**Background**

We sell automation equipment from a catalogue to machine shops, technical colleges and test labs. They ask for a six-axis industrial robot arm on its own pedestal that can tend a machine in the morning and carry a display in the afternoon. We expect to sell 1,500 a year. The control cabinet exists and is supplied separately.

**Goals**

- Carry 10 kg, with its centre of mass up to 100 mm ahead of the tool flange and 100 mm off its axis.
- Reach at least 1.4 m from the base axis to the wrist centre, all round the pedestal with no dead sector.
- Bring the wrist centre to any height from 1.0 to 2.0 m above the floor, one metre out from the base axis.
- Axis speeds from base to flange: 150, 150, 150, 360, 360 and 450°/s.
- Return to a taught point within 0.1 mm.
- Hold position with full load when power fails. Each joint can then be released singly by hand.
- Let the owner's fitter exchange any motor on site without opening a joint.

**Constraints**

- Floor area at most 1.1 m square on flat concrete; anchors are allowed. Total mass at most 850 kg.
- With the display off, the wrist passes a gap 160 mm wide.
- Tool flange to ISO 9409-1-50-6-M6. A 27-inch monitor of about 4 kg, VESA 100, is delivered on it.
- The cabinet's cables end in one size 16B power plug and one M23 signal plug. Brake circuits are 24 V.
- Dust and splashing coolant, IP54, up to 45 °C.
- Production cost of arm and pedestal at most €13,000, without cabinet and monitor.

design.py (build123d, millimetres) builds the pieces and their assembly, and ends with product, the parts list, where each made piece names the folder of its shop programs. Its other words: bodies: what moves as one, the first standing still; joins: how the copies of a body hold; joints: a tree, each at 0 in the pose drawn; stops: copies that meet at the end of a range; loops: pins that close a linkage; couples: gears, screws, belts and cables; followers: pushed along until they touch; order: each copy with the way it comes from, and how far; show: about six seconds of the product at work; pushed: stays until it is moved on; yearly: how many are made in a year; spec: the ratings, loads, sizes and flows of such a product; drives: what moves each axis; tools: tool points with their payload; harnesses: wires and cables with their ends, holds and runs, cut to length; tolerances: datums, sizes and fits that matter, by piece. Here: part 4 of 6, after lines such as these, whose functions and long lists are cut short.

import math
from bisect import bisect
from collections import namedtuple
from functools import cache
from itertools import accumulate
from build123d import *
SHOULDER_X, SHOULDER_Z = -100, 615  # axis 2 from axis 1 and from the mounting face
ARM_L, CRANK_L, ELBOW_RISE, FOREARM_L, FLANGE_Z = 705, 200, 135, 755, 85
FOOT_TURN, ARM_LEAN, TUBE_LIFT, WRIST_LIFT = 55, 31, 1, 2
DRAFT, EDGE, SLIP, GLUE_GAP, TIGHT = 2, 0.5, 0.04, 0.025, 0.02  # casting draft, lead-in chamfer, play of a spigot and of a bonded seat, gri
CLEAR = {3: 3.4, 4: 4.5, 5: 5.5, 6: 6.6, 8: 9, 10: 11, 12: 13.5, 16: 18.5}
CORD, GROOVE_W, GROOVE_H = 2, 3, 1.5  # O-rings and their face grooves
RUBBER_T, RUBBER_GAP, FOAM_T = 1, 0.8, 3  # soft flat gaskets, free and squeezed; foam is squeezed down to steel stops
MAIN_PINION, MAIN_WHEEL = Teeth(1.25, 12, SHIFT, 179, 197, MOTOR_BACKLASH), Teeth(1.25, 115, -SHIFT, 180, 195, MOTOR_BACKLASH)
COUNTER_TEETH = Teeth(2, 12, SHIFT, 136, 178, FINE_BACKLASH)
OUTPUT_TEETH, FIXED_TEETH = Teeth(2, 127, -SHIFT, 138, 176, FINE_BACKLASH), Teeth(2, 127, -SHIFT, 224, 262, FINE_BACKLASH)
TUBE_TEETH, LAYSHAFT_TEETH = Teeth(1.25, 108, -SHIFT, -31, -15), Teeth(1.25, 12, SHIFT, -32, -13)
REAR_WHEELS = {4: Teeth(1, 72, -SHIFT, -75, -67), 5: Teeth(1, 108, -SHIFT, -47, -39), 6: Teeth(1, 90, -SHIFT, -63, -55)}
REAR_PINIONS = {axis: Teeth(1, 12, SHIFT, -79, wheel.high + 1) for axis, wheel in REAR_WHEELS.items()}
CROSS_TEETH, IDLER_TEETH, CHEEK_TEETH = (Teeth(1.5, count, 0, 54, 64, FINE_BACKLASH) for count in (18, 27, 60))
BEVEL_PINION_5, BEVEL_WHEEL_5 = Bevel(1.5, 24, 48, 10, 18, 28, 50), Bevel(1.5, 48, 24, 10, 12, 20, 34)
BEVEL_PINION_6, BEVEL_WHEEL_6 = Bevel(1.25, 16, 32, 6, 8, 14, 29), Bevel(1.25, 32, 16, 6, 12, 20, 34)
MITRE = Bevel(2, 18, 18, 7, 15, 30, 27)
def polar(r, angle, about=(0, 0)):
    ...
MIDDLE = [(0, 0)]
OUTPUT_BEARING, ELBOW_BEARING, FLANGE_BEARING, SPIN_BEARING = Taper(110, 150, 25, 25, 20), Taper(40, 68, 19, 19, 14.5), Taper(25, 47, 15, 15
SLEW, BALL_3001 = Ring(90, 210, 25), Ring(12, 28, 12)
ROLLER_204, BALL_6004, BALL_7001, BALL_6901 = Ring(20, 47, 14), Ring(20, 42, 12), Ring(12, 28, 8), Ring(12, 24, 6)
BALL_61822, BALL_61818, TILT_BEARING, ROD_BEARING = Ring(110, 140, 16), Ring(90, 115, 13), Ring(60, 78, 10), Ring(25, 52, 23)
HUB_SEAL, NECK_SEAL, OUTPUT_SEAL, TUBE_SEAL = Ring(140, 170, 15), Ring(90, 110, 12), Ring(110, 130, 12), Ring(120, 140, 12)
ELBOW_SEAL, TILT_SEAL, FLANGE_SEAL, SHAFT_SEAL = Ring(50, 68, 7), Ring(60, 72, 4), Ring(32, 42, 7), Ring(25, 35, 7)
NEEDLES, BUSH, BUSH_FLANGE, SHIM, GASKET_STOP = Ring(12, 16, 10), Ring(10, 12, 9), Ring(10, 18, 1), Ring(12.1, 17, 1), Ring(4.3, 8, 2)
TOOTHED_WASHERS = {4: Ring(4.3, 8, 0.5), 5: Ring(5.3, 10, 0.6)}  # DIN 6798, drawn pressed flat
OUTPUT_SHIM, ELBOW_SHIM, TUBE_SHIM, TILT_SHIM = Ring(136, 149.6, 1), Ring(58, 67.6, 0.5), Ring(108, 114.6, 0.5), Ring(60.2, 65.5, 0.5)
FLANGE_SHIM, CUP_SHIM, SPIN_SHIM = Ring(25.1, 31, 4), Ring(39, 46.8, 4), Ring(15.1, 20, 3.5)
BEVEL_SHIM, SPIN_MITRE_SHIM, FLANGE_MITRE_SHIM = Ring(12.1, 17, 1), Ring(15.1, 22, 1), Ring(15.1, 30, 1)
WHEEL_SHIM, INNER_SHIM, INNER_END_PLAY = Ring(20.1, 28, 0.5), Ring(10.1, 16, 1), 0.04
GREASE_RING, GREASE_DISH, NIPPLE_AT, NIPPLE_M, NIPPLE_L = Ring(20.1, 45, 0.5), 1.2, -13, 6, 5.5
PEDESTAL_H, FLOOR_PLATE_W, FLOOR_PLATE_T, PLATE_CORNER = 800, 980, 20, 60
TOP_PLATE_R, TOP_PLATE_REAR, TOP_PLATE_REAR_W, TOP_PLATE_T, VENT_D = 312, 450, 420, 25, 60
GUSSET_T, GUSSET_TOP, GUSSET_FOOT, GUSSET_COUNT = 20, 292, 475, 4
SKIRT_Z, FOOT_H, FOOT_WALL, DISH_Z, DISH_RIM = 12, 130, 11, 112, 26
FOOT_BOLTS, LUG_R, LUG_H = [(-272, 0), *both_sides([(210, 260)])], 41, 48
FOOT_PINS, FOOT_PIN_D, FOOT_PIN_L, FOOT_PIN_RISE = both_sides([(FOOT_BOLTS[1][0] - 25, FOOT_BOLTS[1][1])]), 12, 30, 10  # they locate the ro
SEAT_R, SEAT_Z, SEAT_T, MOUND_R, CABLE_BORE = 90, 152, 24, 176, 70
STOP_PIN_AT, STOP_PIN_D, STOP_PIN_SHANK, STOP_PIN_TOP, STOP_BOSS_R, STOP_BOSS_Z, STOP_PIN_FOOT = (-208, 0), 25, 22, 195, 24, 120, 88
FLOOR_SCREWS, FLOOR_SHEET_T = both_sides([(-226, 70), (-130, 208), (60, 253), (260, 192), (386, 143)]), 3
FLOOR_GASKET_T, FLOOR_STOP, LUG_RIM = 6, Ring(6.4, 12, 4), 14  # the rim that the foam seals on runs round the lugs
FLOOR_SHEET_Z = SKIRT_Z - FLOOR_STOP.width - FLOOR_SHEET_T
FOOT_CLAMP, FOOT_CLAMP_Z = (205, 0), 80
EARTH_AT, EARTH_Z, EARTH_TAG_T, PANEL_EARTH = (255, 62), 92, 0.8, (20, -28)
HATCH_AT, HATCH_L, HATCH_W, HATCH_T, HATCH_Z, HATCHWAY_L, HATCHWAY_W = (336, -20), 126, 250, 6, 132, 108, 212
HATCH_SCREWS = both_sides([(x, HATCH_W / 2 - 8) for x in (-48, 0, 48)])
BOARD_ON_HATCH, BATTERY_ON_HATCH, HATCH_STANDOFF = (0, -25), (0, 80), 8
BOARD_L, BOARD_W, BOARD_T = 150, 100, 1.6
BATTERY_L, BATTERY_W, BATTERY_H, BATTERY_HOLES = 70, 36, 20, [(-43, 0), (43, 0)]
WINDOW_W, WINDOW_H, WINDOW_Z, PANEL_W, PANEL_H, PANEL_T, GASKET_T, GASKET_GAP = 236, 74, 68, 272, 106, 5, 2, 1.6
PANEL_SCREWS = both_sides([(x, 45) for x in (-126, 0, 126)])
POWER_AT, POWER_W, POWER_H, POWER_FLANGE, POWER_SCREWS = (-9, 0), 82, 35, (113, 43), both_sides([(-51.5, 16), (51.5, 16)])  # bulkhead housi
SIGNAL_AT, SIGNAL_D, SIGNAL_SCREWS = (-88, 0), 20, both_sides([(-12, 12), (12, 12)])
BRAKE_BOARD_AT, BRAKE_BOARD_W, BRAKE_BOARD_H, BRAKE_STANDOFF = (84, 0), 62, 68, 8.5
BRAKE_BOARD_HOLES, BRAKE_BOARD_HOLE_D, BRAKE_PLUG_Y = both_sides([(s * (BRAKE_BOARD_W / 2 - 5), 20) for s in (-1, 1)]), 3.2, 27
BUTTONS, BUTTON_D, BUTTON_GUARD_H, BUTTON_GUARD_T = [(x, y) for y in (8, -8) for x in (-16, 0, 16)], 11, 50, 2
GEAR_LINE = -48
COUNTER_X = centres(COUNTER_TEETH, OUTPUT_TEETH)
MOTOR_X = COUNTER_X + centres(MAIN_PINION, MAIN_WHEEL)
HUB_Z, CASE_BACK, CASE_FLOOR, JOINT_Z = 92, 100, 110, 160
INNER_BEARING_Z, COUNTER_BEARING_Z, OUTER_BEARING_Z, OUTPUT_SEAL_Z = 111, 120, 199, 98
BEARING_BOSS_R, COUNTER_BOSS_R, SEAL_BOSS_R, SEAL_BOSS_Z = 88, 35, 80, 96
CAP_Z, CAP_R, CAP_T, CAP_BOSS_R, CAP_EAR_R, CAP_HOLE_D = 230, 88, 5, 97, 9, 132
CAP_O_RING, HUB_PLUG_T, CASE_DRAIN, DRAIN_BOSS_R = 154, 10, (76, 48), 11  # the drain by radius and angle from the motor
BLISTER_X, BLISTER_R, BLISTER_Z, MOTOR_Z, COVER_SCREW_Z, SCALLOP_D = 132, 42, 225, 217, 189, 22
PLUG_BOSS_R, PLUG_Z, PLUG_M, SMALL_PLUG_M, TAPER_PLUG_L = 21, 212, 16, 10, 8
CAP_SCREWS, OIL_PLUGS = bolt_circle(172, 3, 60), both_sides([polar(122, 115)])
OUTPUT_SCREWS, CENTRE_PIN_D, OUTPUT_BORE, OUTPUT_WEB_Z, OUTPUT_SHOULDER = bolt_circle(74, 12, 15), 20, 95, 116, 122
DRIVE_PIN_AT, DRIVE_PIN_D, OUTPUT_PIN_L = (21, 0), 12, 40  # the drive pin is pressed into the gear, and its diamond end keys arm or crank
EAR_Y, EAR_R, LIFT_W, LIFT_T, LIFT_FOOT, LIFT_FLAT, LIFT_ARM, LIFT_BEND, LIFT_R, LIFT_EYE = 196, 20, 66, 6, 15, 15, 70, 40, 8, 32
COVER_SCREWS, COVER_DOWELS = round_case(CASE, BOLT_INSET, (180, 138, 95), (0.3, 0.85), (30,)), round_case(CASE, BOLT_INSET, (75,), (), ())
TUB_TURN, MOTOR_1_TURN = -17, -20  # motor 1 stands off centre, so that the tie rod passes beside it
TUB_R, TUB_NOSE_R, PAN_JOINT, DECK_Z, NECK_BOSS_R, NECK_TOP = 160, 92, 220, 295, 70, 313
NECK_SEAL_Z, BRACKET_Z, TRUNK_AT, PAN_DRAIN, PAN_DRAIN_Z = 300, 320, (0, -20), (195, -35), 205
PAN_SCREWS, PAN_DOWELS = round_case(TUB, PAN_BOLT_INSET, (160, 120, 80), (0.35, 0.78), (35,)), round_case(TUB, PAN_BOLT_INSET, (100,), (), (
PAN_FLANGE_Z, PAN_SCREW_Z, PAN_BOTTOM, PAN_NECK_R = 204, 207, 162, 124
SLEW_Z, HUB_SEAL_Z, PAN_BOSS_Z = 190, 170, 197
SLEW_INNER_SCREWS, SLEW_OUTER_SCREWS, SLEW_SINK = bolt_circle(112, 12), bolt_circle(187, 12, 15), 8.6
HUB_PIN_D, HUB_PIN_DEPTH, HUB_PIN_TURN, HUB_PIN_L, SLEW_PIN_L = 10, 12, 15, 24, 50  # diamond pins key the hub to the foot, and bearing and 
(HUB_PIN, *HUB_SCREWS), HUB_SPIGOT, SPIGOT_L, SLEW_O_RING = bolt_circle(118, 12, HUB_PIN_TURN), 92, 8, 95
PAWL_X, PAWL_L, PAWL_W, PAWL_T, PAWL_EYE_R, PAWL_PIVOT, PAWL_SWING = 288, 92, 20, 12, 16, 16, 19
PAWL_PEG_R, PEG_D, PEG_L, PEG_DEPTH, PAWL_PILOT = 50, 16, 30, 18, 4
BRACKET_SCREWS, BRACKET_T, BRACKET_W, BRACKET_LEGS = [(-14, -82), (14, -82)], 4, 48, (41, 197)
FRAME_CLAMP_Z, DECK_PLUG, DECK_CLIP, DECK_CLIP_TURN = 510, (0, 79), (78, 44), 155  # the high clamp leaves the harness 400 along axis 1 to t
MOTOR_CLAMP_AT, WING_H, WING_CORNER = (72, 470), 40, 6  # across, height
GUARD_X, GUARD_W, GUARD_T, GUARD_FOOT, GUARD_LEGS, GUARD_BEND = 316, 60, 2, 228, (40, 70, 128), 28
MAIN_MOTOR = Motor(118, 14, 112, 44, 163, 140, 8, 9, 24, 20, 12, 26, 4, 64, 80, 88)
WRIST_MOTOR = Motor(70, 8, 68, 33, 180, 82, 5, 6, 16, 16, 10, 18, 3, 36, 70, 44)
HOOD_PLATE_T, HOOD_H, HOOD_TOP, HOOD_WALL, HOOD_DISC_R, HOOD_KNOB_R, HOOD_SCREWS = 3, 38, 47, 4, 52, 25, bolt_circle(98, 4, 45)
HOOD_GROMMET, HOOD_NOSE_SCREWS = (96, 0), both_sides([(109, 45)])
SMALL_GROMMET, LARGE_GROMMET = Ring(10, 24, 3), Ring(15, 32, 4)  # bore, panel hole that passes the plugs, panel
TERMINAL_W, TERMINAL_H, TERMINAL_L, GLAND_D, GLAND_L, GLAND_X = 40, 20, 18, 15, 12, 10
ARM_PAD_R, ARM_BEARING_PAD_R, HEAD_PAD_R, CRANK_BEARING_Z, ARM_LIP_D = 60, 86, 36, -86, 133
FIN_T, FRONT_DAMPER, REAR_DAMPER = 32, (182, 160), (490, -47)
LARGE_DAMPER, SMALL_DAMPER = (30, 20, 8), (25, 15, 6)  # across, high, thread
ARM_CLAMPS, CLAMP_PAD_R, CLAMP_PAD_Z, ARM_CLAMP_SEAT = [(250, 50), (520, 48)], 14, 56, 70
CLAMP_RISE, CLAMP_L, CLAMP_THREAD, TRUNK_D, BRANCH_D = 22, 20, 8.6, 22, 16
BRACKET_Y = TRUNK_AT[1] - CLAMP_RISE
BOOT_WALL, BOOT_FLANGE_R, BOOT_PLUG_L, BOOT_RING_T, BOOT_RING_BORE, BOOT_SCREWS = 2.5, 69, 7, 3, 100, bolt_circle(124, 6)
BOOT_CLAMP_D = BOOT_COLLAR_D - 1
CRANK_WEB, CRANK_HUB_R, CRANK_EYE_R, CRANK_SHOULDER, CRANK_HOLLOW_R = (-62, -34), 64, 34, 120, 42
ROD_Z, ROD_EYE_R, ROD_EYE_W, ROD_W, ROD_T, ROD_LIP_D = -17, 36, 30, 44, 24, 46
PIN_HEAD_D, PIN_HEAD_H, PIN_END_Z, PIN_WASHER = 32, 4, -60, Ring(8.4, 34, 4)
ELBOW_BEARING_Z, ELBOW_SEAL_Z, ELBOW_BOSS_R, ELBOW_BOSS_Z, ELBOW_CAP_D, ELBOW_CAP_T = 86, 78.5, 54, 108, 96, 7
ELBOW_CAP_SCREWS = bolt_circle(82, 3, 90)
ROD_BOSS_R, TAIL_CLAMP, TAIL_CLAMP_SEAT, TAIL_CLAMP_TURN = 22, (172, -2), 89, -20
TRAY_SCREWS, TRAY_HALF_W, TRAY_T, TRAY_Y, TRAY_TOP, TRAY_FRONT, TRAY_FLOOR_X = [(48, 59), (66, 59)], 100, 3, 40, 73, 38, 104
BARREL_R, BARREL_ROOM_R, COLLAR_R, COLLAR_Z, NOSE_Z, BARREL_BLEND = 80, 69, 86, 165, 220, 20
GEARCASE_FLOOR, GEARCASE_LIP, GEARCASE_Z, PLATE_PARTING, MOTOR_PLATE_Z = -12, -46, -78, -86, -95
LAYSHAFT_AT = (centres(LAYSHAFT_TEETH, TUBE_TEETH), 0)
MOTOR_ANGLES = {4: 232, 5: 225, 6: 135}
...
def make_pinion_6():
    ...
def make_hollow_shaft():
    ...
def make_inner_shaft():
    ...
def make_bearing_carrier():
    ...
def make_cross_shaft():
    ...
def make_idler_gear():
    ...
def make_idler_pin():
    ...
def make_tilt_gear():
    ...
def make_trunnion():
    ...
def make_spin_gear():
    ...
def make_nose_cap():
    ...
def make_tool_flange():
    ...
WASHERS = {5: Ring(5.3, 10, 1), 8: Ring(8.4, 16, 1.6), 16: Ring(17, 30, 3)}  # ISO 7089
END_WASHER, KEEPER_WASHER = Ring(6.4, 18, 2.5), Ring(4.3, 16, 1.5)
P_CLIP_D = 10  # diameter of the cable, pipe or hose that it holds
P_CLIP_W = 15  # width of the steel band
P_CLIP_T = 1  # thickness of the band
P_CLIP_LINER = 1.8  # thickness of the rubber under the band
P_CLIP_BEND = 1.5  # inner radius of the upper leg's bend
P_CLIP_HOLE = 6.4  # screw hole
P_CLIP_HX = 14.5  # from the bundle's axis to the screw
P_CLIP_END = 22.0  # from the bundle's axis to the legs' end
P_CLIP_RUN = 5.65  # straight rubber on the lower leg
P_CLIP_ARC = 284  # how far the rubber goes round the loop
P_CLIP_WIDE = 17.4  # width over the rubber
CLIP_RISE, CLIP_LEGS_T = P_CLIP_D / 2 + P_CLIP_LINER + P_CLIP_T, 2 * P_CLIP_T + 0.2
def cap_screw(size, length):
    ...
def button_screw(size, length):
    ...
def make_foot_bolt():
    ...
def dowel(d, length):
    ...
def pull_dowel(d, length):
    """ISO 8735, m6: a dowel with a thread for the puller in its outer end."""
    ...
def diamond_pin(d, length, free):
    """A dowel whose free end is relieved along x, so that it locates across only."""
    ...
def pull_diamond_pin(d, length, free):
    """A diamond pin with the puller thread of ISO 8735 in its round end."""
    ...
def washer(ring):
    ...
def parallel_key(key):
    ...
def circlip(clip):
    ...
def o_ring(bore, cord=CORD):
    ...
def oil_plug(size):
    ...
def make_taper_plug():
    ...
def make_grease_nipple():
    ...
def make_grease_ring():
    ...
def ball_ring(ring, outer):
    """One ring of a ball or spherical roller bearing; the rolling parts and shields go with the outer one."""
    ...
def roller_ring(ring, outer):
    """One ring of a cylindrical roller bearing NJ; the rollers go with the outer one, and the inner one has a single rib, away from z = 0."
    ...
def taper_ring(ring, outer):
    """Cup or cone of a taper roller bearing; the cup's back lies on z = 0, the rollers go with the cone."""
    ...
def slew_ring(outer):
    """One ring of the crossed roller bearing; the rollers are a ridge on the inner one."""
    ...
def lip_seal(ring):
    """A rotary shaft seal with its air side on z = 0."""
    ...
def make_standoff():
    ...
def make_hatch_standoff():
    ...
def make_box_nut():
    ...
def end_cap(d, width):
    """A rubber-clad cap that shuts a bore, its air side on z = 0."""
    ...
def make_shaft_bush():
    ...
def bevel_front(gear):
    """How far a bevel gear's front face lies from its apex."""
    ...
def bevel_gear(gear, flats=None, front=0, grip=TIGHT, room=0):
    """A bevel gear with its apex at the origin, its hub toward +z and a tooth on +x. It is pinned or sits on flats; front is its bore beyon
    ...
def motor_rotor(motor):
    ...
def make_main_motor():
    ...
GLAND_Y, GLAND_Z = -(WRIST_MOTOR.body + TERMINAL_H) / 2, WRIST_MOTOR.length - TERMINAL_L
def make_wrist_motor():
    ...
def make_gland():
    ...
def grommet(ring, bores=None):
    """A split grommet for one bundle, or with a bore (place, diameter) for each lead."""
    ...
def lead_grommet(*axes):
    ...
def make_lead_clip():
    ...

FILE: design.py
def make_p_clip_band():
    r, b = P_CLIP_D / 2 + P_CLIP_LINER + P_CLIP_T / 2, P_CLIP_BEND + P_CLIP_T / 2  # to the middle of the band: the loop, the upper leg's bend
    zl, zu = r + P_CLIP_T / 2, 1.5 * P_CLIP_T + 0.2
    fall = math.asin((zl - zu - b) / (r + b))
    xb = (r + b) * math.cos(fall)
    deg = math.degrees(fall)
    with BuildPart() as band:
        with BuildLine(Plane.XZ) as path:
            Line((P_CLIP_END, P_CLIP_T / 2), (0, P_CLIP_T / 2))
            CenterArc((0, zl), r, -90, -270 - deg)
            CenterArc((xb, zu + b), b, 180 - deg, 90 + deg)
            Line((xb, zu), (P_CLIP_END, zu))
        with BuildSketch(Plane(origin=(P_CLIP_END, 0, P_CLIP_T / 2), x_dir=(0, 1, 0), z_dir=(-1, 0, 0))):
            Rectangle(P_CLIP_W, P_CLIP_T)
        sweep(path=path.line)
        with Locations((P_CLIP_HX, 0)):
            Cylinder(P_CLIP_HOLE / 2, 10, mode=Mode.SUBTRACT)
        fillet(band.edges().filter_by(Axis.Z).group_by(Axis.X)[-1], 0.4 * P_CLIP_W)  # the legs' rounded ends
    return band.part


def make_p_clip_liner():
    r = P_CLIP_D / 2 + P_CLIP_LINER  # the band's inside
    zl = r + P_CLIP_T
    with BuildPart() as liner:
        with BuildSketch(Plane.YZ) as channel:  # a channel that grips the band's edges
            with Locations((0, (P_CLIP_T + P_CLIP_LINER - 0.8) / 2)):
                Rectangle(P_CLIP_WIDE, P_CLIP_T + P_CLIP_LINER + 0.8)
            with Locations((0, P_CLIP_T / 2)):
                Rectangle(P_CLIP_W + 0.1, P_CLIP_T + 0.1, mode=Mode.SUBTRACT)
            with Locations((0, -0.5)):
                Rectangle(P_CLIP_W - 4, 1.2, mode=Mode.SUBTRACT)
        extrude(amount=P_CLIP_RUN)
        revolve(channel.sketch, axis=Axis((0, 0, zl), (0, 1, 0)), revolution_arc=P_CLIP_ARC)
        split(bisect_by=Plane.XY)  # the screw presses the lips flat on the face below
    return liner.part

@cache
def cable_clamp(bore):
    """A hinged clamp on a tapped foot; the harness runs along x."""
    with BuildPart() as clamp:
        pad(disc(bore / 2 + 4, (0, CLAMP_RISE)), -CLAMP_L / 2, CLAMP_L / 2, Plane.YZ)
        pad(oblong(CLAMP_L - 2, 16, 3), 0, CLAMP_RISE)
        pierce([(0, CLAMP_RISE)], bore, -CLAMP_L / 2, CLAMP_L / 2, Plane.YZ)
        pierce(MIDDLE, 6, 0, CLAMP_THREAD)
    return clamp.part


@cache
def damper(size):
    across, high, thread = size
    with BuildPart() as buffer:
        pad(disc(across / 2), 0, high, edge=3)
        pad(disc(thread / 2), 0, -10)
    return buffer.part


def make_battery():
    with BuildPart() as pack:
        pad(oblong(BATTERY_L, BATTERY_W, 4), 0, BATTERY_H, edge=3)
        pad(belt([(*at, 7) for at in BATTERY_HOLES]), 0, BOARD_T)
        pierce(BATTERY_HOLES, CLEAR[4], 0, BOARD_T)
    return pack.part


def make_power_socket():
    with BuildPart() as socket:
        pad(oblong(*POWER_FLANGE, 4), 0, 4)
        pad(oblong(POWER_W + 10, POWER_H + 6, 4), 4, 28)
        pad(oblong(POWER_W, POWER_H, 2), 12, 28, mode=CUT)
        pad(oblong(POWER_W - 1, POWER_H - 1, 2), 0, -10)
        pierce(POWER_SCREWS, CLEAR[4], 0, 4)
    return socket.part


def make_signal_socket():
    with BuildPart() as socket:
        pad(oblong(32, 32, 3), 0, 3)
        pad(disc(11.5), 3, 22)
        pad(disc(9.5), 8, 22, mode=CUT)
        pad(disc(SIGNAL_D / 2), 0, -10)
        pierce(SIGNAL_SCREWS, CLEAR[3], 0, 3)
    return socket.part


def make_monitor():
    with BuildPart() as monitor:
        pad(oblong(MONITOR_W, MONITOR_H, 6, (0, VESA_RISE)), MONITOR_BACK, MONITOR_T, edge=2)
        pad(oblong(SENSOR_POD_W, 2 * SENSOR_POD_H, 6, (SENSOR_POD_X, VESA_RISE + MONITOR_H / 2)), MONITOR_BACK + 3, MONITOR_T - 4, edge=2)
        pad(oblong(0.7 * MONITOR_W, 0.7 * MONITOR_H, 50, (0, VESA_RISE)), MONITOR_BACK, 0, draft=50)
        pad(oblong(SCREEN_W + 2 * SCREEN_GAP, SCREEN_H + 2 * SCREEN_GAP, 2, SCREEN_AT), MONITOR_T - 3, MONITOR_T, mode=CUT)
        pierce(VESA, 4, 0, 10)
    return monitor.part


def make_screen():
    with BuildPart() as screen:
        pad(oblong(SCREEN_W, SCREEN_H, 1, SCREEN_AT), MONITOR_T - 3, MONITOR_T - 1)
    return screen.part


# ================================================================ where things stand
def meshed(gear, phase, mate, toward):
    """The angle of a mate that lies in that direction from a gear at the given angle, tooth in gap."""
    return toward + 180 - 180 / mate.count + (toward - phase) * gear.count / mate.count


def up(place, z=0, at=(0, 0), turn=0):
    return place * Pos(*at, z) * Rot(0, 0, turn)


def down(place, z=0, at=(0, 0), turn=0):
    return up(place, z, at, turn) * Rot(180, 0, 0)


FLOOR = Rot(0, 0, FOOT_TURN)
FOOT = up(FLOOR, PEDESTAL_H)
PLATE = up(FOOT * PANEL.location, GASKET_GAP)
HATCH = up(FOOT, HATCH_Z + GASKET_STOP.width, HATCH_AT)
FRAME = Pos(0, 0, PEDESTAL_H)
PAN = FRAME * DECK.location
TRAINS = [FRAME * plane.location for plane in (GEARBOX_1, GEARBOX_2, GEARBOX_3)]
SIDES = TRAINS[1:]
SHOULDER = FRAME * Pos(SHOULDER_X, 0, SHOULDER_Z) * Rot(90, 0, 0)
ARM = up(SHOULDER, turn=90 - ARM_LEAN)
CRANK = up(SHOULDER, turn=-TUBE_LIFT)
ROD = up(CRANK, ROD_Z, (CRANK_L, 0), 90 - ARM_LEAN + TUBE_LIFT)
UPPER = up(SHOULDER, 0, polar(ARM_L, 90 - ARM_LEAN), -TUBE_LIFT)
ELBOWS = [UPPER, down(UPPER, turn=180)]
ROD_ENDS = [up(link, at=(CRANK_L, 0)) for link in (CRANK, UPPER)]
FOREARM = UPPER * ALONG_TUBE.location
WRIST = up(FOREARM, FOREARM_L)
TILT = WRIST * Rot(0, WRIST_LIFT, 0)
CHEEKS = [WRIST * Plane.ZX.location, down(WRIST * Plane.ZX.location)]
TRUNNIONS = [TILT * Plane.ZX.location, down(TILT * Plane.ZX.location)]
MONITOR = up(TRUNNIONS[1], -MONITOR_Y, (MONITOR_Z, 0))

OUTPUT_PHASES = [FOOT_TURN - TUB_TURN, 90 - ARM_LEAN - GEAR_LINE, TUBE_LIFT + GEAR_LINE]
COUNTER_PHASES = [meshed(gear, phase, COUNTER_TEETH, 0) for gear, phase in zip((FIXED_TEETH, OUTPUT_TEETH, OUTPUT_TEETH), OUTPUT_PHASES)]
OUTPUTS = [up(side, turn=phase) for side, phase in zip(SIDES, OUTPUT_PHASES[1:])]
COUNTERS = [up(train, 0, (COUNTER_X, 0), phase) for train, phase in zip(TRAINS, COUNTER_PHASES)]
MAIN_PINIONS = [up(train, 0, (MOTOR_X, 0), meshed(MAIN_WHEEL, phase, MAIN_PINION, 0)) for train, phase in zip(TRAINS, COUNTER_PHASES)]
NIPPLE = up(TRAINS[0], BLISTER_Z, (COUNTER_X + NIPPLE_AT, 0))
MAIN_MOTORS = [up(seat, MOTOR_Z, (MOTOR_X, 0)) for seat in (FRAME * MOTOR_1.location, *SIDES)]
HOODS = [up(motor, MAIN_MOTOR.length + RUBBER_GAP) for motor in MAIN_MOTORS]
LUGS = [up(FRAME * side.location, JOINT_Z, ear_screw(side), s * (90 - GEAR_LINE)) for side, s in ((GEARBOX_2, 1), (GEARBOX_3, -1))]
GUARD = up(FRAME * TUB_END.location, GUARD_X, (0, GUARD_FOOT), 90)

WHEEL_PHASES = {4: meshed(TUBE_TEETH, 0, LAYSHAFT_TEETH, 0)}
IDLER_PHASES = [meshed(CHEEK_TEETH, phase, IDLER_TEETH, 180) for phase in (WRIST_LIFT, -WRIST_LIFT)]
CROSS_PHASES = [meshed(IDLER_TEETH, phase, CROSS_TEETH, 180) for phase in IDLER_PHASES]
WHEEL_PHASES[5] = 90 + 180 / BEVEL_PINION_5.count + 2 * (CROSS_PHASES[0] - 180)
WHEEL_PHASES[6] = -90 + 180 / BEVEL_PINION_6.count + 2 * (CROSS_PHASES[1] - 180)
LAY, HOLLOW, INNER = (up(FOREARM, 0, LAYSHAFT_AT if axis == 4 else (0, 0), phase) for axis, phase in WHEEL_PHASES.items())
PINIONS = {axis: up(FOREARM, 0, at, meshed(REAR_WHEELS[axis], WHEEL_PHASES[axis], REAR_PINIONS[axis], MOTOR_ANGLES[axis])) for axis, at in MOTOR_AT.items()}
WRIST_MOTORS = [down(FOREARM, MOTOR_PLATE_Z, at, 0 if axis == 6 else 180) for axis, at in MOTOR_AT.items()]
IDLERS = [up(cheek, 0, (IDLER_Z, 0), phase) for cheek, phase in zip(CHEEKS, IDLER_PHASES)]
CROSSES = [up(cheek, 0, (CROSS_Z, 0), phase) for cheek, phase in zip(CHEEKS, CROSS_PHASES)]
ROD_WASHER_Z = CRANK_WEB[0] - PIN_WASHER.width
BOARD = down(HATCH, -HATCH_STANDOFF, BOARD_ON_HATCH, 90)
BRAKE_BOARD = up(PLATE, -BRAKE_STANDOFF - BOARD_T, BRAKE_BOARD_AT)
BATTERY = down(HATCH, -HATCH_STANDOFF, BATTERY_ON_HATCH)
BUTTON_GUARD = up(PLATE, PANEL_T + RUBBER_GAP, BRAKE_BOARD_AT)
CLIP = up(FRAME, NECK_TOP, polar(-P_CLIP_HX, DECK_CLIP_TURN, DECK_CLIP), DECK_CLIP_TURN)
LID = up(FOREARM, BOX_Z - BOX_DEPTH - GASKET_STOP.width)
BOOT_RING = up(FRAME, NECK_TOP + GASKET_STOP.width)
BRACKET = up(FRAME, BRACKET_Z, (0, BRACKET_Y - BRACKET_LEGS[0] - 2 * BRACKET_T), 90)
TRUNK_CLAMPS = [down(FOOT, FOOT_CLAMP_Z, FOOT_CLAMP), up(FRAME * Plane.ZX.location, BRACKET_Y, (FRAME_CLAMP_Z, 0))]
MOTOR_CLAMP = up(FRAME * Plane.ZX.location, BRACKET_Y, MOTOR_CLAMP_AT[::-1])
BRANCH_CLAMPS = [*(down(ARM, CLAMP_PAD_Z, at) for at in ARM_CLAMPS), down(UPPER, CLAMP_PAD_Z, TAIL_CLAMP, TAIL_CLAMP_TURN)]
BOX_GROMMETS = [*(up(FOREARM, BOX_Z - BOX_WALL, at) for at in LEAD_GROMMETS), up(FOREARM * BOX_BOTTOM.location, 0, TRUNK_GROMMET)]
GLANDS = [down(motor, GLAND_Z, (s * GLAND_X, GLAND_Y), 30) for motor in WRIST_MOTORS for s in (-1, 1)]
SPINDLES = [TRUNNIONS[1], TILT]
SMALL_PLUGS = [down(FOREARM, MOTOR_PLATE_Z, PLATE_PLUG), up(WRIST * Plane.YZ.location, WRIST_PLUG_X, (0, WRIST_PLUG_Z)), down(PAN, PAN_DRAIN_Z, PAN_DRAIN)]
TAPER_PLUGS = [up(FRAME, NECK_TOP, DECK_PLUG), *(down(FRAME * side.location, SEAL_BOSS_Z, case_drain(side)) for side in (GEARBOX_2, GEARBOX_3))]
EARTH_POSTS = [down(FOOT, EARTH_Z, EARTH_AT), down(PLATE, 0, PANEL_EARTH, 180), down(FOREARM, BOX_EARTH_Z, BOX_EARTH, -135)]
CASE_PINS = [[down(PAN, PAN_JOINT + 12, below, 90), *(up(side, JOINT_Z - 12, at, 90) for side in SIDES)] for below, at in zip(PAN_DOWELS, COVER_DOWELS)]
PLATE_PIN_TURN = math.degrees(math.atan2(*(PLATE_DOWELS[0][k] - PLATE_DOWELS[1][k] for k in (1, 0))))
SEATS = {
    "Output": [place for side in SIDES for place in (up(side, INNER_BEARING_Z), down(side, OUTER_BEARING_Z + OUTPUT_BEARING.width))],
    "Counter": [seat for counter in COUNTERS for seat in (up(counter, COUNTER_BEARING_Z), down(counter, OUTER_BEARING_Z + ROLLER_204.width))],
    "Large": [up(ARM, CRANK_BEARING_Z), up(FOREARM, FRONT_BEARING_Z)],
    "Rod": [up(end, ROD_Z - ROD_BEARING.width / 2) for end in ROD_ENDS],
    "Elbow": [down(side, ELBOW_END) for side in ELBOWS],
    "Spin": [way(TRUNNIONS[1], z) for way, z in zip((down, up), SPIN_BACKS)],
    "Shaft": [up(FOREARM, z) for z in HOLLOW_BEARING_Z],
    "Cross": [up(cross, CROSS_BEARING_Y + k * BALL_7001.width) for cross in CROSSES for k in (0, 1)],
    "Tilt": [up(cheek, TILT_BEARING_Y) for cheek in CHEEKS],
    "Flange": [way(TILT, z) for way, z in zip((down, up), FLANGE_BACKS)]}


def at_each(places, piece):
    return [place * piece for place in places]


if __name__ == "__main__":
    assembly = Compound(children=[
        FLOOR * make_floor_plate(),  # Floor plate-1
        up(FLOOR, FLOOR_PLATE_T) * make_column(),  # Column-1
        *at_each([up(FLOOR, FLOOR_PLATE_T, turn=360 * k / GUSSET_COUNT) * Plane.XZ.offset(-GUSSET_T / 2).location for k in range(GUSSET_COUNT)], make_gusset()),  # Gusset
        up(FOOT, -TOP_PLATE_T) * make_top_plate(),  # Top plate-1
        up(FOOT, FOOT_PIN_RISE - FOOT_PIN_L, FOOT_PINS[0]) * dowel(FOOT_PIN_D, FOOT_PIN_L),  # Foot dowel-1
        up(FOOT, FOOT_PIN_RISE - FOOT_PIN_L, FOOT_PINS[1], 90) * diamond_pin(FOOT_PIN_D, FOOT_PIN_L, FOOT_PIN_RISE),  # Foot diamond pin-1

        FOOT * make_foot(),  # Foot-1
        *[up(FOOT, LUG_H, at) * washer(WASHERS[16]) for at in FOOT_BOLTS],  # Foot washer
        *at_each([up(FOOT, LUG_H + WASHERS[16].width, at) for at in FOOT_BOLTS], make_foot_bolt()),  # Foot bolt
        up(FOOT, 0, STOP_PIN_AT) * make_stop_pin(),  # Stop pin-1
        up(FOOT, SKIRT_Z - (FLOOR_STOP.width + FLOOR_GASKET_T) / 2) * make_floor_gasket(),  # Floor gasket-1
        *[down(FOOT, SKIRT_Z, at) * washer(FLOOR_STOP) for at in FLOOR_SCREWS],  # Floor gasket stop
        up(FOOT, FLOOR_SHEET_Z) * make_floor_sheet(),  # Floor sheet-1
        *[down(FOOT, FLOOR_SHEET_Z, at) * button_screw(6, 16) for at in FLOOR_SCREWS],  # Floor sheet screw
        up(PLATE, -GASKET_GAP) * make_plate_gasket(),  # Plate gasket-1
        PLATE * make_connector_plate(),  # Connector plate-1
        *[up(PLATE, PANEL_T, at) * button_screw(6, 16) for at in PANEL_SCREWS],  # Connector plate screw
        up(PLATE, PANEL_T, POWER_AT) * make_power_socket(),  # Power socket-1
        *[up(PLATE, PANEL_T + 4, at) * button_screw(4, 8) for at in moved(POWER_SCREWS, POWER_AT)],  # Power socket screw
        up(PLATE, PANEL_T, SIGNAL_AT) * make_signal_socket(),  # Signal socket-1
        *[up(PLATE, PANEL_T + 3, at) * cap_screw(3, 8) for at in moved(SIGNAL_SCREWS, SIGNAL_AT)],  # Signal socket screw
        BRAKE_BOARD * make_brake_board(),  # Brake board-1
        *at_each([up(BRAKE_BOARD, BOARD_T, at) for at in BRAKE_BOARD_HOLES], make_standoff()),  # Standoff
        up(BUTTON_GUARD, -RUBBER_GAP) * make_button_membrane(),  # Button membrane-1
        BUTTON_GUARD * make_button_guard(),  # Button guard-1
        *[up(BUTTON_GUARD, BUTTON_GUARD_T, at) * cap_screw(3, 12) for at in BRAKE_BOARD_HOLES],  # Standoff screw
        *[down(BRAKE_BOARD, 0, at) * cap_screw(3, 5) for at in BRAKE_BOARD_HOLES],  # Brake board screw
        BOARD * make_measurement_board(),  # Measurement board-1
        BATTERY * make_battery(),  # Backup battery-1
        *[down(HATCH, -HATCH_STANDOFF - BOARD_T, at) * button_screw(4, 6) for at in HATCH_POSTS],  # Board screw
        *at_each([down(HATCH, 0, at) for at in HATCH_POSTS], make_hatch_standoff()),  # Hatch standoff
        HATCH * make_hatch(),  # Hatch-1
        up(HATCH, -GASKET_STOP.width) * make_hatch_gasket(),  # Hatch gasket-1
        *at_each([*(down(HATCH, 0, at) for at in HATCH_SCREWS), *(up(LID, 0, at) for at in LID_SCREWS), *(down(BOOT_RING, 0, at) for at in BOOT_SCREWS)], washer(GASKET_STOP)),  # Gasket stop
        *[up(HATCH, HATCH_T, at) * button_screw(4, 16) for at in HATCH_SCREWS],  # Hatch screw
        *at_each(EARTH_POSTS, washer(TOOTHED_WASHERS[5])),  # Earth washer
        *[up(post, TOOTHED_WASHERS[5].width + EARTH_TAG_T) * button_screw(5, 8) for post in EARTH_POSTS],  # Earth screw
        FOOT * make_axis_1_hub(),  # Axis 1 hub-1
        *[down(FOOT, HUB_SCREW_Z, at) * cap_screw(10, 40) for at in HUB_SCREWS],  # Hub screw
        down(FOOT, SEAT_Z + HUB_PIN_DEPTH, HUB_PIN, HUB_PIN_TURN) * diamond_pin(HUB_PIN_D, HUB_PIN_L, HUB_PIN_L - HUB_PIN_DEPTH),  # Hub pin-1
        up(FOOT, SLEW_Z - HUB_PIN_DEPTH, HUB_PIN, HUB_PIN_TURN) * diamond_pin(HUB_PIN_D, SLEW_PIN_L, SLEW_PIN_L - HUB_PIN_DEPTH),  # Fixed gear pin-1
        *[up(FOOT, z) * o_ring(SLEW_O_RING) for z in (SLEW_Z - GROOVE_H / 2, SLEW_TOP + GROOVE_H / 2)],  # Hub O-ring
        up(FOOT, SLEW_Z) * slew_ring(False),  # Slewing bearing inner ring-1
        FOOT * make_fixed_gear(),  # Fixed gear-1
        *[up(FOOT, FIXED_GEAR_HOLES[0].floor, at) * cap_screw(8, 80) for at in SLEW_INNER_SCREWS],  # Fixed gear screw

        FRAME * make_frame(),  # Frame-1
        PAN * make_gearbox_pan(),  # Gearbox pan-1
        up(PAN, SLEW_Z) * slew_ring(True),  # Slewing bearing outer ring-1
        *[up(PAN, SLEW_TOP - SLEW_SINK, at) * cap_screw(8, 30) for at in SLEW_OUTER_SCREWS],  # Slewing bearing screw
        *[down(PAN, PAN_SCREW_Z, at) * cap_screw(8, 25) for at in PAN_SCREWS],  # Pan screw
        *at_each(CASE_PINS[0], dowel(8, 20)),  # Case dowel
        *at_each(CASE_PINS[1], diamond_pin(8, 20, 8)),  # Case diamond pin
        up(FRAME, HUB_SEAL_Z) * lip_seal(HUB_SEAL),  # Hub seal-1
        down(FRAME, NECK_SEAL_Z) * lip_seal(NECK_SEAL),  # Neck seal-1
        FRAME * make_neck_boot(),  # Neck boot-1
        BOOT_RING * make_boot_ring(),  # Boot ring-1
        *[up(BOOT_RING, BOOT_RING_T, at) * button_screw(4, 12) for at in BOOT_SCREWS],  # Boot screw
        up(FRAME, PAN_BOSS_Z - PAWL_T - 0.3, (PAWL_X, 0)) * make_stop_pawl(),  # Stop pawl-1
        up(FRAME, 0, (PAWL_X, 0)) * make_pawl_sleeve(),  # Pawl sleeve-1
        down(FRAME, PAWL_SLEEVE.start, (PAWL_X, 0)) * cap_screw(8, 30),  # Pawl screw-1
        *[down(PAN, PAN_BOSS_Z + PEG_DEPTH, at) * dowel(PEG_D + TIGHT, PEG_L) for at in PAWL_PEGS],  # Pawl peg
        *at_each(SIDES, make_shoulder_cover()),  # Shoulder cover
        *[up(side, COVER_SCREW_Z, at) * cap_screw(8, 45) for side in SIDES for at in COVER_SCREWS],  # Cover screw
        *[up(side, PLUG_Z, at) * oil_plug(PLUG_M) for side in SIDES for at in OIL_PLUGS],  # Oil plug
        *[up(side, CAP_Z - GROOVE_H / 2) * o_ring(CAP_O_RING) for side in SIDES],  # Hub cap O-ring
        *at_each([up(side, CAP_Z) for side in SIDES], make_hub_cap()),  # Hub cap
        *[up(side, CAP_Z + CAP_T, at) * button_screw(6, 12) for side in SIDES for at in CAP_SCREWS],  # Hub cap screw
        *at_each([up(lug, 0, (-LIFT_FOOT, 0)) for lug in LUGS], make_lifting_lug()),  # Lifting lug
        *[up(lug, LIFT_T) * cap_screw(12, 25) for lug in LUGS],  # Lug screw
        *[up(side, OUTPUT_SEAL_Z) * lip_seal(OUTPUT_SEAL) for side in SIDES],  # Output seal
        *at_each(SEATS["Output"], taper_ring(OUTPUT_BEARING, True)),  # Output bearing outer ring
        *at_each(SEATS["Output"], taper_ring(OUTPUT_BEARING, False)),  # Output bearing inner ring
        *[up(side, OUTER_BEARING_Z + OUTPUT_BEARING.width) * washer(OUTPUT_SHIM) for side in SIDES],  # Output shim
        *at_each(OUTPUTS, make_output_gear()),  # Output gear
        *[down(gear, OUTPUT_END - 1) * end_cap(OUTPUT_BORE, HUB_PLUG_T) for gear in OUTPUTS],  # Output end cap
        *[up(gear, OUTPUT_WEB_Z, at) * cap_screw(10, 40) for gear in OUTPUTS for at in OUTPUT_SCREWS],  # Output screw
        *[up(gear, HUB_Z - OUTPUT_PIN_L / 2) * pull_dowel(CENTRE_PIN_D, OUTPUT_PIN_L) for gear in OUTPUTS],  # Centre pin
        *[down(gear, HUB_Z + OUTPUT_PIN_L / 2, DRIVE_PIN_AT) * pull_diamond_pin(DRIVE_PIN_D, OUTPUT_PIN_L, OUTPUT_PIN_L / 2 + EDGE) for gear in OUTPUTS],  # Drive pin
        *at_each(COUNTERS, make_countershaft()),  # Countershaft
        *at_each(COUNTERS, make_main_wheel()),  # Main wheel
        *at_each(COUNTERS, parallel_key(COUNTER_KEY)),  # Main wheel key
        *[down(counter, COUNTER_TEETH.low) * washer(COUNTER_SHIM) for counter in COUNTERS],  # Countershaft shim
        up(COUNTERS[0], MAIN_WHEEL_END) * make_grease_ring(),  # Grease ring-1
        NIPPLE * make_grease_nipple(),  # Grease nipple-1
        *at_each([*(up(counter, MAIN_WHEEL_END) for counter in COUNTERS[1:]), down(HOLLOW, REAR_WHEEL_BLANKS[5].start)], washer(WHEEL_SHIM)),  # Wheel shim
        *at_each(SEATS["Counter"], roller_ring(ROLLER_204, True)),  # Counter bearing outer ring
        *at_each(SEATS["Counter"], roller_ring(ROLLER_204, False)),  # Counter bearing inner ring
        *at_each(MAIN_MOTORS, make_main_motor()),  # Main motor stator
        *[up(pinion, MOTOR_Z) * motor_rotor(MAIN_MOTOR) for pinion in MAIN_PINIONS],  # Main motor rotor
        *at_each(MAIN_PINIONS, make_main_pinion()),  # Main pinion
        *[up(pinion * Plane.YZ.location, -12, (0, MAIN_PIN_Z)) * dowel(MAIN_MOTOR.pin, 24) for pinion in MAIN_PINIONS],  # Main pinion pin
        *[up(motor, GROOVE_H / 2) * o_ring(MAIN_MOTOR.o_ring) for motor in MAIN_MOTORS],  # Main motor O-ring
        *[up(motor, MAIN_MOTOR.flange_t, at) * washer(WASHERS[8]) for motor in MAIN_MOTORS for at in motor_screws(MAIN_MOTOR)],  # Main motor washer

        *[up(motor, MAIN_MOTOR.flange_t + WASHERS[8].width, at) * cap_screw(8, 25) for motor in MAIN_MOTORS for at in motor_screws(MAIN_MOTOR)],  # Main motor screw
        *at_each(HOODS, make_hood_plate()),  # Hood plate
        *at_each([up(hood, -RUBBER_GAP) for hood in HOODS], make_motor_gasket()),  # Motor gasket
        *at_each([up(hood, HOOD_PLATE_T) for hood in HOODS], make_hood_gasket()),  # Hood gasket
        *at_each([up(hood, HOOD_PLATE_T + RUBBER_GAP) for hood in HOODS], make_motor_hood()),  # Motor hood
        *[up(hood, HOOD_PLATE_T + RUBBER_GAP + HOOD_HOLES[0].floor, at) * cap_screw(5, 45) for hood in HOODS for at in HOOD_SCREWS],  # Hood screw
        *[down(hood, 0, at) * button_screw(4, 12) for hood in HOODS for at in HOOD_NOSE_SCREWS],  # Hood nose screw
        *at_each([up(hood, 0, HOOD_GROMMET) for hood in HOODS], grommet(SMALL_GROMMET)),  # Hood grommet
        GUARD * make_cable_guard(),  # Cable guard-1
        *[up(GUARD, GUARD_T, at) * button_screw(6, 12) for at in GUARD_HOLES],  # Guard screw
        BRACKET * make_clamp_bracket(),  # Clamp bracket-1
        *[up(FRAME, BRACKET_Z + BRACKET_T, at) * button_screw(6, 12) for at in BRACKET_SCREWS],  # Clamp bracket screw
        TRUNK_CLAMPS[0] * cable_clamp(TRUNK_D),  # Trunk clamp-1
        TRUNK_CLAMPS[1] * cable_clamp(BOOT_CLAMP_D),  # Boot clamp-1
        up(FOOT, DISH_Z - 4, FOOT_CLAMP) * cap_screw(6, 35),  # Foot clamp screw-1
        MOTOR_CLAMP * cable_clamp(BRANCH_D),  # Motor cable clamp-1
        *[down(clamp, -BRACKET_T) * button_screw(6, 12) for clamp in (TRUNK_CLAMPS[1], MOTOR_CLAMP)],  # Frame clamp screw
        CLIP * make_p_clip_band(),  # Deck clip-1
        CLIP * make_p_clip_liner(),  # Deck clip liner-1
        up(CLIP, CLIP_LEGS_T, (P_CLIP_HX, 0)) * button_screw(6, 12),  # Deck clip screw-1

        ARM * make_lower_arm(),  # Lower arm-1
        up(ARM * Plane.ZX.location, FRONT_DAMPER[1], (0, FRONT_DAMPER[0])) * damper(LARGE_DAMPER),  # Axis 2 damper-1
        FRAME * REAR_STOP.location * damper(LARGE_DAMPER),  # Axis 2 damper-2
        ARM * ROD_STOP.location * damper(SMALL_DAMPER),  # Axis 3 damper-1
        *at_each(BRANCH_CLAMPS, cable_clamp(BRANCH_D)),  # Arm clamp
        *[up(ARM, ARM_CLAMP_SEAT, at) * button_screw(6, 20) for at in ARM_CLAMPS],  # Arm clamp screw
        up(UPPER, TAIL_CLAMP_SEAT, TAIL_CLAMP) * cap_screw(6, 40),  # Tail clamp screw-1
        *at_each(SEATS["Large"], ball_ring(BALL_61822, True)),  # Large bearing outer ring
        *at_each(SEATS["Large"], ball_ring(BALL_61822, False)),  # Large bearing inner ring
        CRANK * make_crank(),  # Crank-1
        ROD * make_tie_rod(),  # Tie rod-1
        *at_each(SEATS["Rod"], ball_ring(ROD_BEARING, True)),  # Rod bearing outer ring
        *at_each(SEATS["Rod"], ball_ring(ROD_BEARING, False)),  # Rod bearing inner ring
        *at_each(ROD_ENDS, make_rod_pin()),  # Rod pin
        *at_each(ROD_ENDS, make_backing_ring()),  # Backing ring
        *[up(end, ROD_WASHER_Z) * washer(PIN_WASHER) for end in ROD_ENDS],  # Rod pin washer
        *[down(end, ROD_WASHER_Z) * cap_screw(8, 20) for end in ROD_ENDS],  # Rod pin screw

        UPPER * make_upper_arm_housing(),  # Upper arm housing-1
        *at_each(ELBOWS, make_elbow_shaft()),  # Elbow shaft
        *[up(side, ELBOW_SEAL_Z) * lip_seal(ELBOW_SEAL) for side in ELBOWS],  # Elbow seal
        *at_each(SEATS["Elbow"], taper_ring(ELBOW_BEARING, True)),  # Elbow bearing outer ring
        *at_each(SEATS["Elbow"], taper_ring(ELBOW_BEARING, False)),  # Elbow bearing inner ring
        *[up(side, ELBOW_END) * washer(ELBOW_SHIM) for side in ELBOWS],  # Elbow shim
        *at_each(ELBOWS, make_elbow_cap()),  # Elbow cap
        *[up(side, ELBOW_CAP_HOLES[0].floor, at) * cap_screw(5, 16) for side in ELBOWS for at in ELBOW_CAP_SCREWS],  # Elbow cap screw
        FOREARM * make_arm_tube(),  # Arm tube-1
        down(FOREARM, NOSE_Z - 1) * lip_seal(TUBE_SEAL),  # Tube seal-1
        up(FOREARM, GEARCASE_FLOOR) * ball_ring(BALL_61818, True),  # Tube bearing outer ring-1
        up(FOREARM, GEARCASE_FLOOR) * ball_ring(BALL_61818, False),  # Tube bearing inner ring-1
        up(FOREARM, GEARCASE_FLOOR + BALL_61818.width) * washer(TUBE_SHIM),  # Tube shim-1
        FOREARM * make_tube_gear(),  # Tube gear-1
        *[down(FOREARM, TUBE_GEAR_HOLES[0].floor, at) * cap_screw(5, 25) for at in TUBE_GEAR_SCREWS],  # Tube gear screw
        LAY * make_layshaft(),  # Layshaft-1
        LAY * make_gear_wheel_4(),  # Gear wheel 4-1
        *at_each([up(LAY, GEARCASE_Z), down(LAY, GEARCASE_FLOOR)], washer(SHIM)),  # Shim
        up(LAY, GEARCASE_FLOOR) * ball_ring(BALL_3001, True),  # Layshaft bearing outer ring-1
        up(LAY, GEARCASE_FLOOR) * ball_ring(BALL_3001, False),  # Layshaft bearing inner ring-1
        up(LAY, LAYSHAFT.start) * ball_ring(BALL_6901, True),  # Small bearing outer ring-1
        up(LAY, LAYSHAFT.start) * ball_ring(BALL_6901, False),  # Small bearing inner ring-1
        HOLLOW * make_hollow_shaft(),  # Hollow shaft-1
        HOLLOW * make_gear_wheel_5(),  # Gear wheel 5-1
        FOREARM * make_bearing_carrier(),  # Bearing carrier-1
        *at_each([down(FOREARM, GEARCASE_FLOOR + 3), up(FOREARM, CARRIER_Z + 1)], lip_seal(SHAFT_SEAL)),  # Shaft seal
        *at_each(SEATS["Shaft"], ball_ring(BALL_6004, True)),  # Shaft bearing outer ring
        *at_each(SEATS["Shaft"], ball_ring(BALL_6004, False)),  # Shaft bearing inner ring
        *at_each([up(FOREARM, HOLLOW_ENDS[0]), down(FOREARM, HOLLOW_ENDS[1])], make_shaft_bush()),  # Shaft bush
        up(FOREARM, REAR_BUSH_END + INNER_CORD_SEAT / 2) * o_ring(INNER_SHAFT_D, INNER_CORD),  # Inner shaft O-ring-1
        INNER * make_inner_shaft(),  # Inner shaft-1
        INNER * make_gear_wheel_6(),  # Gear wheel 6-1
        *at_each([up(INNER, HOLLOW_ENDS[1] + BUSH_FLANGE.width), down(INNER, REAR_WHEEL_BLANKS[6].start)], washer(INNER_SHIM)),  # Inner shaft shim
        HOLLOW * circlip(CIRCLIPS[5]),  # Circlip 5-1
        INNER * circlip(CIRCLIPS[6]),  # Circlip 6-1
        INNER * parallel_key(INNER_KEY),  # Inner shaft key-1
        *[up(shaft, key.middle - HOLLOW_KEY.middle, ((key.shaft - HOLLOW_KEY.shaft) / 2, 0)) * parallel_key(HOLLOW_KEY) for shaft, key in ((LAY, LAYSHAFT_KEY), (HOLLOW, HOLLOW_KEY))],  # Key
        FOREARM * make_motor_plate(),  # Motor plate-1
        down(FOREARM, GEARCASE_Z + 10, PLATE_DOWELS[0]) * dowel(5, 16),  # Plate dowel-1
        down(FOREARM, GEARCASE_Z + 10, PLATE_DOWELS[1], PLATE_PIN_TURN) * diamond_pin(5, 16, 6),  # Plate diamond pin-1
        *[down(FOREARM, MOTOR_PLATE_Z + 7, at) * cap_screw(5, 20) for at in PLATE_SCREWS],  # Motor plate screw
        *at_each(SMALL_PLUGS, oil_plug(SMALL_PLUG_M)),  # Small oil plug
        *at_each(TAPER_PLUGS, make_taper_plug()),  # Taper plug
        *at_each(WRIST_MOTORS, make_wrist_motor()),  # Wrist motor stator
        *[down(pinion, MOTOR_PLATE_Z) * motor_rotor(WRIST_MOTOR) for pinion in PINIONS.values()],  # Wrist motor rotor
        PINIONS[4] * make_pinion_4(),  # Pinion 4-1
        PINIONS[5] * make_pinion_5(),  # Pinion 5-1
        PINIONS[6] * make_pinion_6(),  # Pinion 6-1
        *[up(pinion * Plane.YZ.location, -8, (0, REAR_PIN_Z)) * dowel(WRIST_MOTOR.pin, 16) for pinion in PINIONS.values()],  # Wrist pinion pin
        *[up(motor, GROOVE_H / 2) * o_ring(WRIST_MOTOR.o_ring) for motor in WRIST_MOTORS],  # Wrist motor O-ring
        *[up(motor, WRIST_MOTOR.flange_t, at) * washer(WASHERS[5]) for motor in WRIST_MOTORS for at in motor_screws(WRIST_MOTOR)],  # Wrist motor washer
        *[up(motor, WRIST_MOTOR.flange_t + 1, at) * cap_screw(5, 16) for motor in WRIST_MOTORS for at in motor_screws(WRIST_MOTOR)],  # Wrist motor screw
        *at_each(GLANDS, make_gland()),  # Lead gland
        up(FOREARM, LEAD_CLIP_Z, LEAD_GROMMETS[1]) * make_lead_clip(),  # Lead clip-1
        UPPER * make_motor_tray(),  # Motor tray-1
        *[way(UPPER, s * (TRAY_HALF_W + TRAY_T), at) * button_screw(6, 16) for way, s in ((up, 1), (down, -1)) for at in TRAY_SCREWS],  # Tray screw
        FOREARM * make_connection_box(),  # Connection box-1
        *[down(FOREARM, BOX_Z - BOX_WALL, at) * cap_screw(5, 14) for at in BOX_SCREWS],  # Box screw
        *at_each([up(FOREARM, BOX_Z + TRAY_T, at) for at in BOX_SCREWS], make_box_nut()),  # Box nut
        BOX_GROMMETS[0] * lead_grommet(6),  # Two-lead grommet-1
        BOX_GROMMETS[1] * lead_grommet(4, 5),  # Four-lead grommet-1
        BOX_GROMMETS[2] * grommet(LARGE_GROMMET),  # Box grommet-1
        up(LID, GASKET_STOP.width - FOAM_T) * make_lid_gasket(),  # Lid gasket-1
        up(LID, -LID_T) * make_box_lid(),  # Box lid-1
        *[down(LID, -LID_T, at) * washer(TOOTHED_WASHERS[4]) for at in LID_SCREWS],  # Lid washer
        *[down(LID, -LID_T - TOOTHED_WASHERS[4].width, at) * button_screw(4, 12) for at in LID_SCREWS],  # Lid screw

        WRIST * make_wrist_housing(),  # Wrist housing-1
        up(FOREARM, TUBE_END - 12, WRIST_PIN) * diamond_pin(8, 20, 8),  # Wrist diamond pin-1
        up(WRIST, WRIST_BACK + GROOVE_H / 2) * o_ring(WRIST_O_RING),  # Wrist O-ring-1
        *[up(WRIST, WRIST_SCREW_Z, at) * washer(WASHERS[8]) for at in WRIST_SCREWS],  # Wrist washer
        *[up(WRIST, WRIST_SCREW_Z + WASHERS[8].width, at) * cap_screw(8, 80) for at in WRIST_SCREWS],  # Wrist screw
        down(HOLLOW, FOREARM_L + CROSS_Z) * bevel_gear(BEVEL_PINION_5, HOLLOW_FLATS, BUSH_FLANGE.outside + EDGE),  # Bevel pinion 5-1
        down(INNER, FOREARM_L + CROSS_Z) * bevel_gear(BEVEL_PINION_6),  # Bevel pinion 6-1
        up(INNER * Plane.YZ.location, -7, (0, BEVEL_PIN_Z)) * dowel(3, 14),  # Bevel pin-1
        CROSSES[0] * bevel_gear(BEVEL_WHEEL_5, CROSS_SOCKET, 4, 0, SOCKET_ROOM),  # Bevel wheel 5-1
        CROSSES[1] * bevel_gear(BEVEL_WHEEL_6, CROSS_SOCKET, 4, 0, SOCKET_ROOM),  # Bevel wheel 6-1
        *at_each(CROSSES, make_cross_shaft()),  # Cross shaft
        *[down(cross, CROSS_BEARING_Y) * washer(BEVEL_SHIM) for cross in CROSSES],  # Bevel shim
        *[up(cross, DRAW_SCREW_Y) * cap_screw(4, 45) for cross in CROSSES],  # Draw screw
        *at_each(SEATS["Cross"], ball_ring(BALL_7001, True)),  # Cross bearing outer ring
        *at_each(SEATS["Cross"], ball_ring(BALL_7001, False)),  # Cross bearing inner ring
        *[up(cheek, POCKET_Y, KEEPER_AT) * washer(KEEPER_WASHER) for cheek in CHEEKS],  # Keeper washer
        *[up(cheek, POCKET_Y + KEEPER_WASHER.width, KEEPER_AT) * button_screw(4, 8) for cheek in CHEEKS],  # Keeper screw
        *at_each(IDLERS, make_idler_gear()),  # Idler gear
        *at_each([up(cheek, 0, (IDLER_Z, 0)) for cheek in CHEEKS], make_idler_pin()),  # Idler pin
        *[up(idler, IDLER_TEETH.low) * washer(NEEDLES._replace(bore=NEEDLES.bore + 0.03)) for idler in IDLERS],  # Needle bearing
        *[up(idler, POCKET_Y) * washer(IDLER_WASHER) for idler in IDLERS],  # Thrust washer
        *[down(idler, CHEEK_OUT - 0.1) * washer(IDLER_OUTER_WASHER) for idler in IDLERS],  # Outer thrust washer
        *at_each([up(cheek, CHEEK_OUT) for cheek in CHEEKS], make_wrist_cover()),  # Wrist cover
        *[up(cheek, CHEEK_OUT + WRIST_COVER_T, at) * button_screw(4, 10) for cheek in CHEEKS for at in WRIST_COVER_SCREWS],  # Wrist cover screw
        *[up(cheek, CHEEK_IN + EDGE) * lip_seal(TILT_SEAL) for cheek in CHEEKS],  # Tilt seal
        *at_each(SEATS["Tilt"], ball_ring(TILT_BEARING, True)),  # Tilt bearing outer ring
        *at_each(SEATS["Tilt"], ball_ring(TILT_BEARING, False)),  # Tilt bearing inner ring
        up(TRUNNIONS[0], POCKET_Y) * washer(TILT_SHIM),  # Tilt shim-1
        TILT * make_tilt_body(),  # Tilt body-1
        TRUNNIONS[0] * make_tilt_gear(),  # Tilt gear-1
        TRUNNIONS[1] * make_trunnion(),  # Trunnion-1
        *[up(side, TRUNNION_SCREW_Y, at) * cap_screw(4, 20) for side in TRUNNIONS for at in TRUNNION_SCREWS],  # Trunnion screw
        SPINDLES[0] * make_spin_gear(),  # Spin gear-1
        *at_each(SEATS["Spin"], taper_ring(SPIN_BEARING, True)),  # Spin bearing outer ring
        *at_each(SEATS["Spin"], taper_ring(SPIN_BEARING, False)),  # Spin bearing inner ring
        up(SPINDLES[0], CONE_Z + SPIN_BEARING.cone) * washer(SPIN_SHIM),  # Spin shim-1
        down(SPINDLES[0], CONE_Z) * washer(SPIN_MITRE_SHIM),  # Spin mitre shim-1
        down(SPINDLES[1], CONE_Z) * washer(FLANGE_MITRE_SHIM),  # Flange mitre shim-1
        *at_each(SPINDLES, bevel_gear(MITRE, MITRE_SQUARE)),  # Mitre gear
        *[down(spindle, bevel_front(MITRE)) * washer(END_WASHER) for spindle in SPINDLES],  # End washer
        *[down(spindle, bevel_front(MITRE) - END_WASHER.width) * button_screw(6, 16) for spindle in SPINDLES],  # End screw
        up(TILT, END_CAP_Z) * end_cap(TILT_BORE, END_CAP_T),  # End cap seal-1
        *at_each(SEATS["Flange"], taper_ring(FLANGE_BEARING, True)),  # Flange bearing outer ring
        *at_each(SEATS["Flange"], taper_ring(FLANGE_BEARING, False)),  # Flange bearing inner ring
        up(TILT, FLANGE_BACKS[0]) * washer(FLANGE_SHIM),  # Flange shim-1
        up(TILT, FLANGE_BACKS[0]) * washer(CUP_SHIM),  # Cup shim-1
        TILT * make_nose_cap(),  # Nose cap-1
        *[up(TILT, NOSE_CAP_HOLES[0].floor, at) * cap_screw(4, 12) for at in NOSE_CAP_SCREWS],  # Nose cap screw
        down(TILT, NOSE_CAP_Z) * lip_seal(FLANGE_SEAL),  # Flange seal-1
        TILT * make_tool_flange(),  # Tool flange-1

        TILT * make_monitor_bracket(),  # Monitor bracket-1
        *[up(TILT, FLANGE_Z + HOLDER_T, at) * cap_screw(6, 18) for at in FLANGE_SCREWS],  # Flange screw
        MONITOR * make_monitor(),  # Monitor-1
        MONITOR * make_screen(),  # Monitor screen-1
        *[down(MONITOR, -HOLDER_T, at) * cap_screw(4, 16) for at in VESA],  # Monitor screw
    ])


# ================================================================ what the product is made of, and how it goes together
def point(place, x=0, y=0, z=0):
    return [round(v, 3) for v in (place * Pos(x, y, z)).position]


def heading(place, x=0, y=0, z=0):
    return [round(v, 6) for v in (place * Pos(x, y, z)).position - place.position]


def one(*names, n=1):
    return [f"{name}-{n}" for name in names]


def run(name, count, lot=1):
    """The lot-th set of so many copies."""
    return [f"{name}-{k + 1}" for k in range((lot - 1) * count, lot * count)]


def rings(bearing, n=1):
    return one(f"{bearing} bearing outer ring", f"{bearing} bearing inner ring", n=n)


def pins(joint, n=1):
    return one(f"{joint} dowel", f"{joint} diamond pin", n=n)
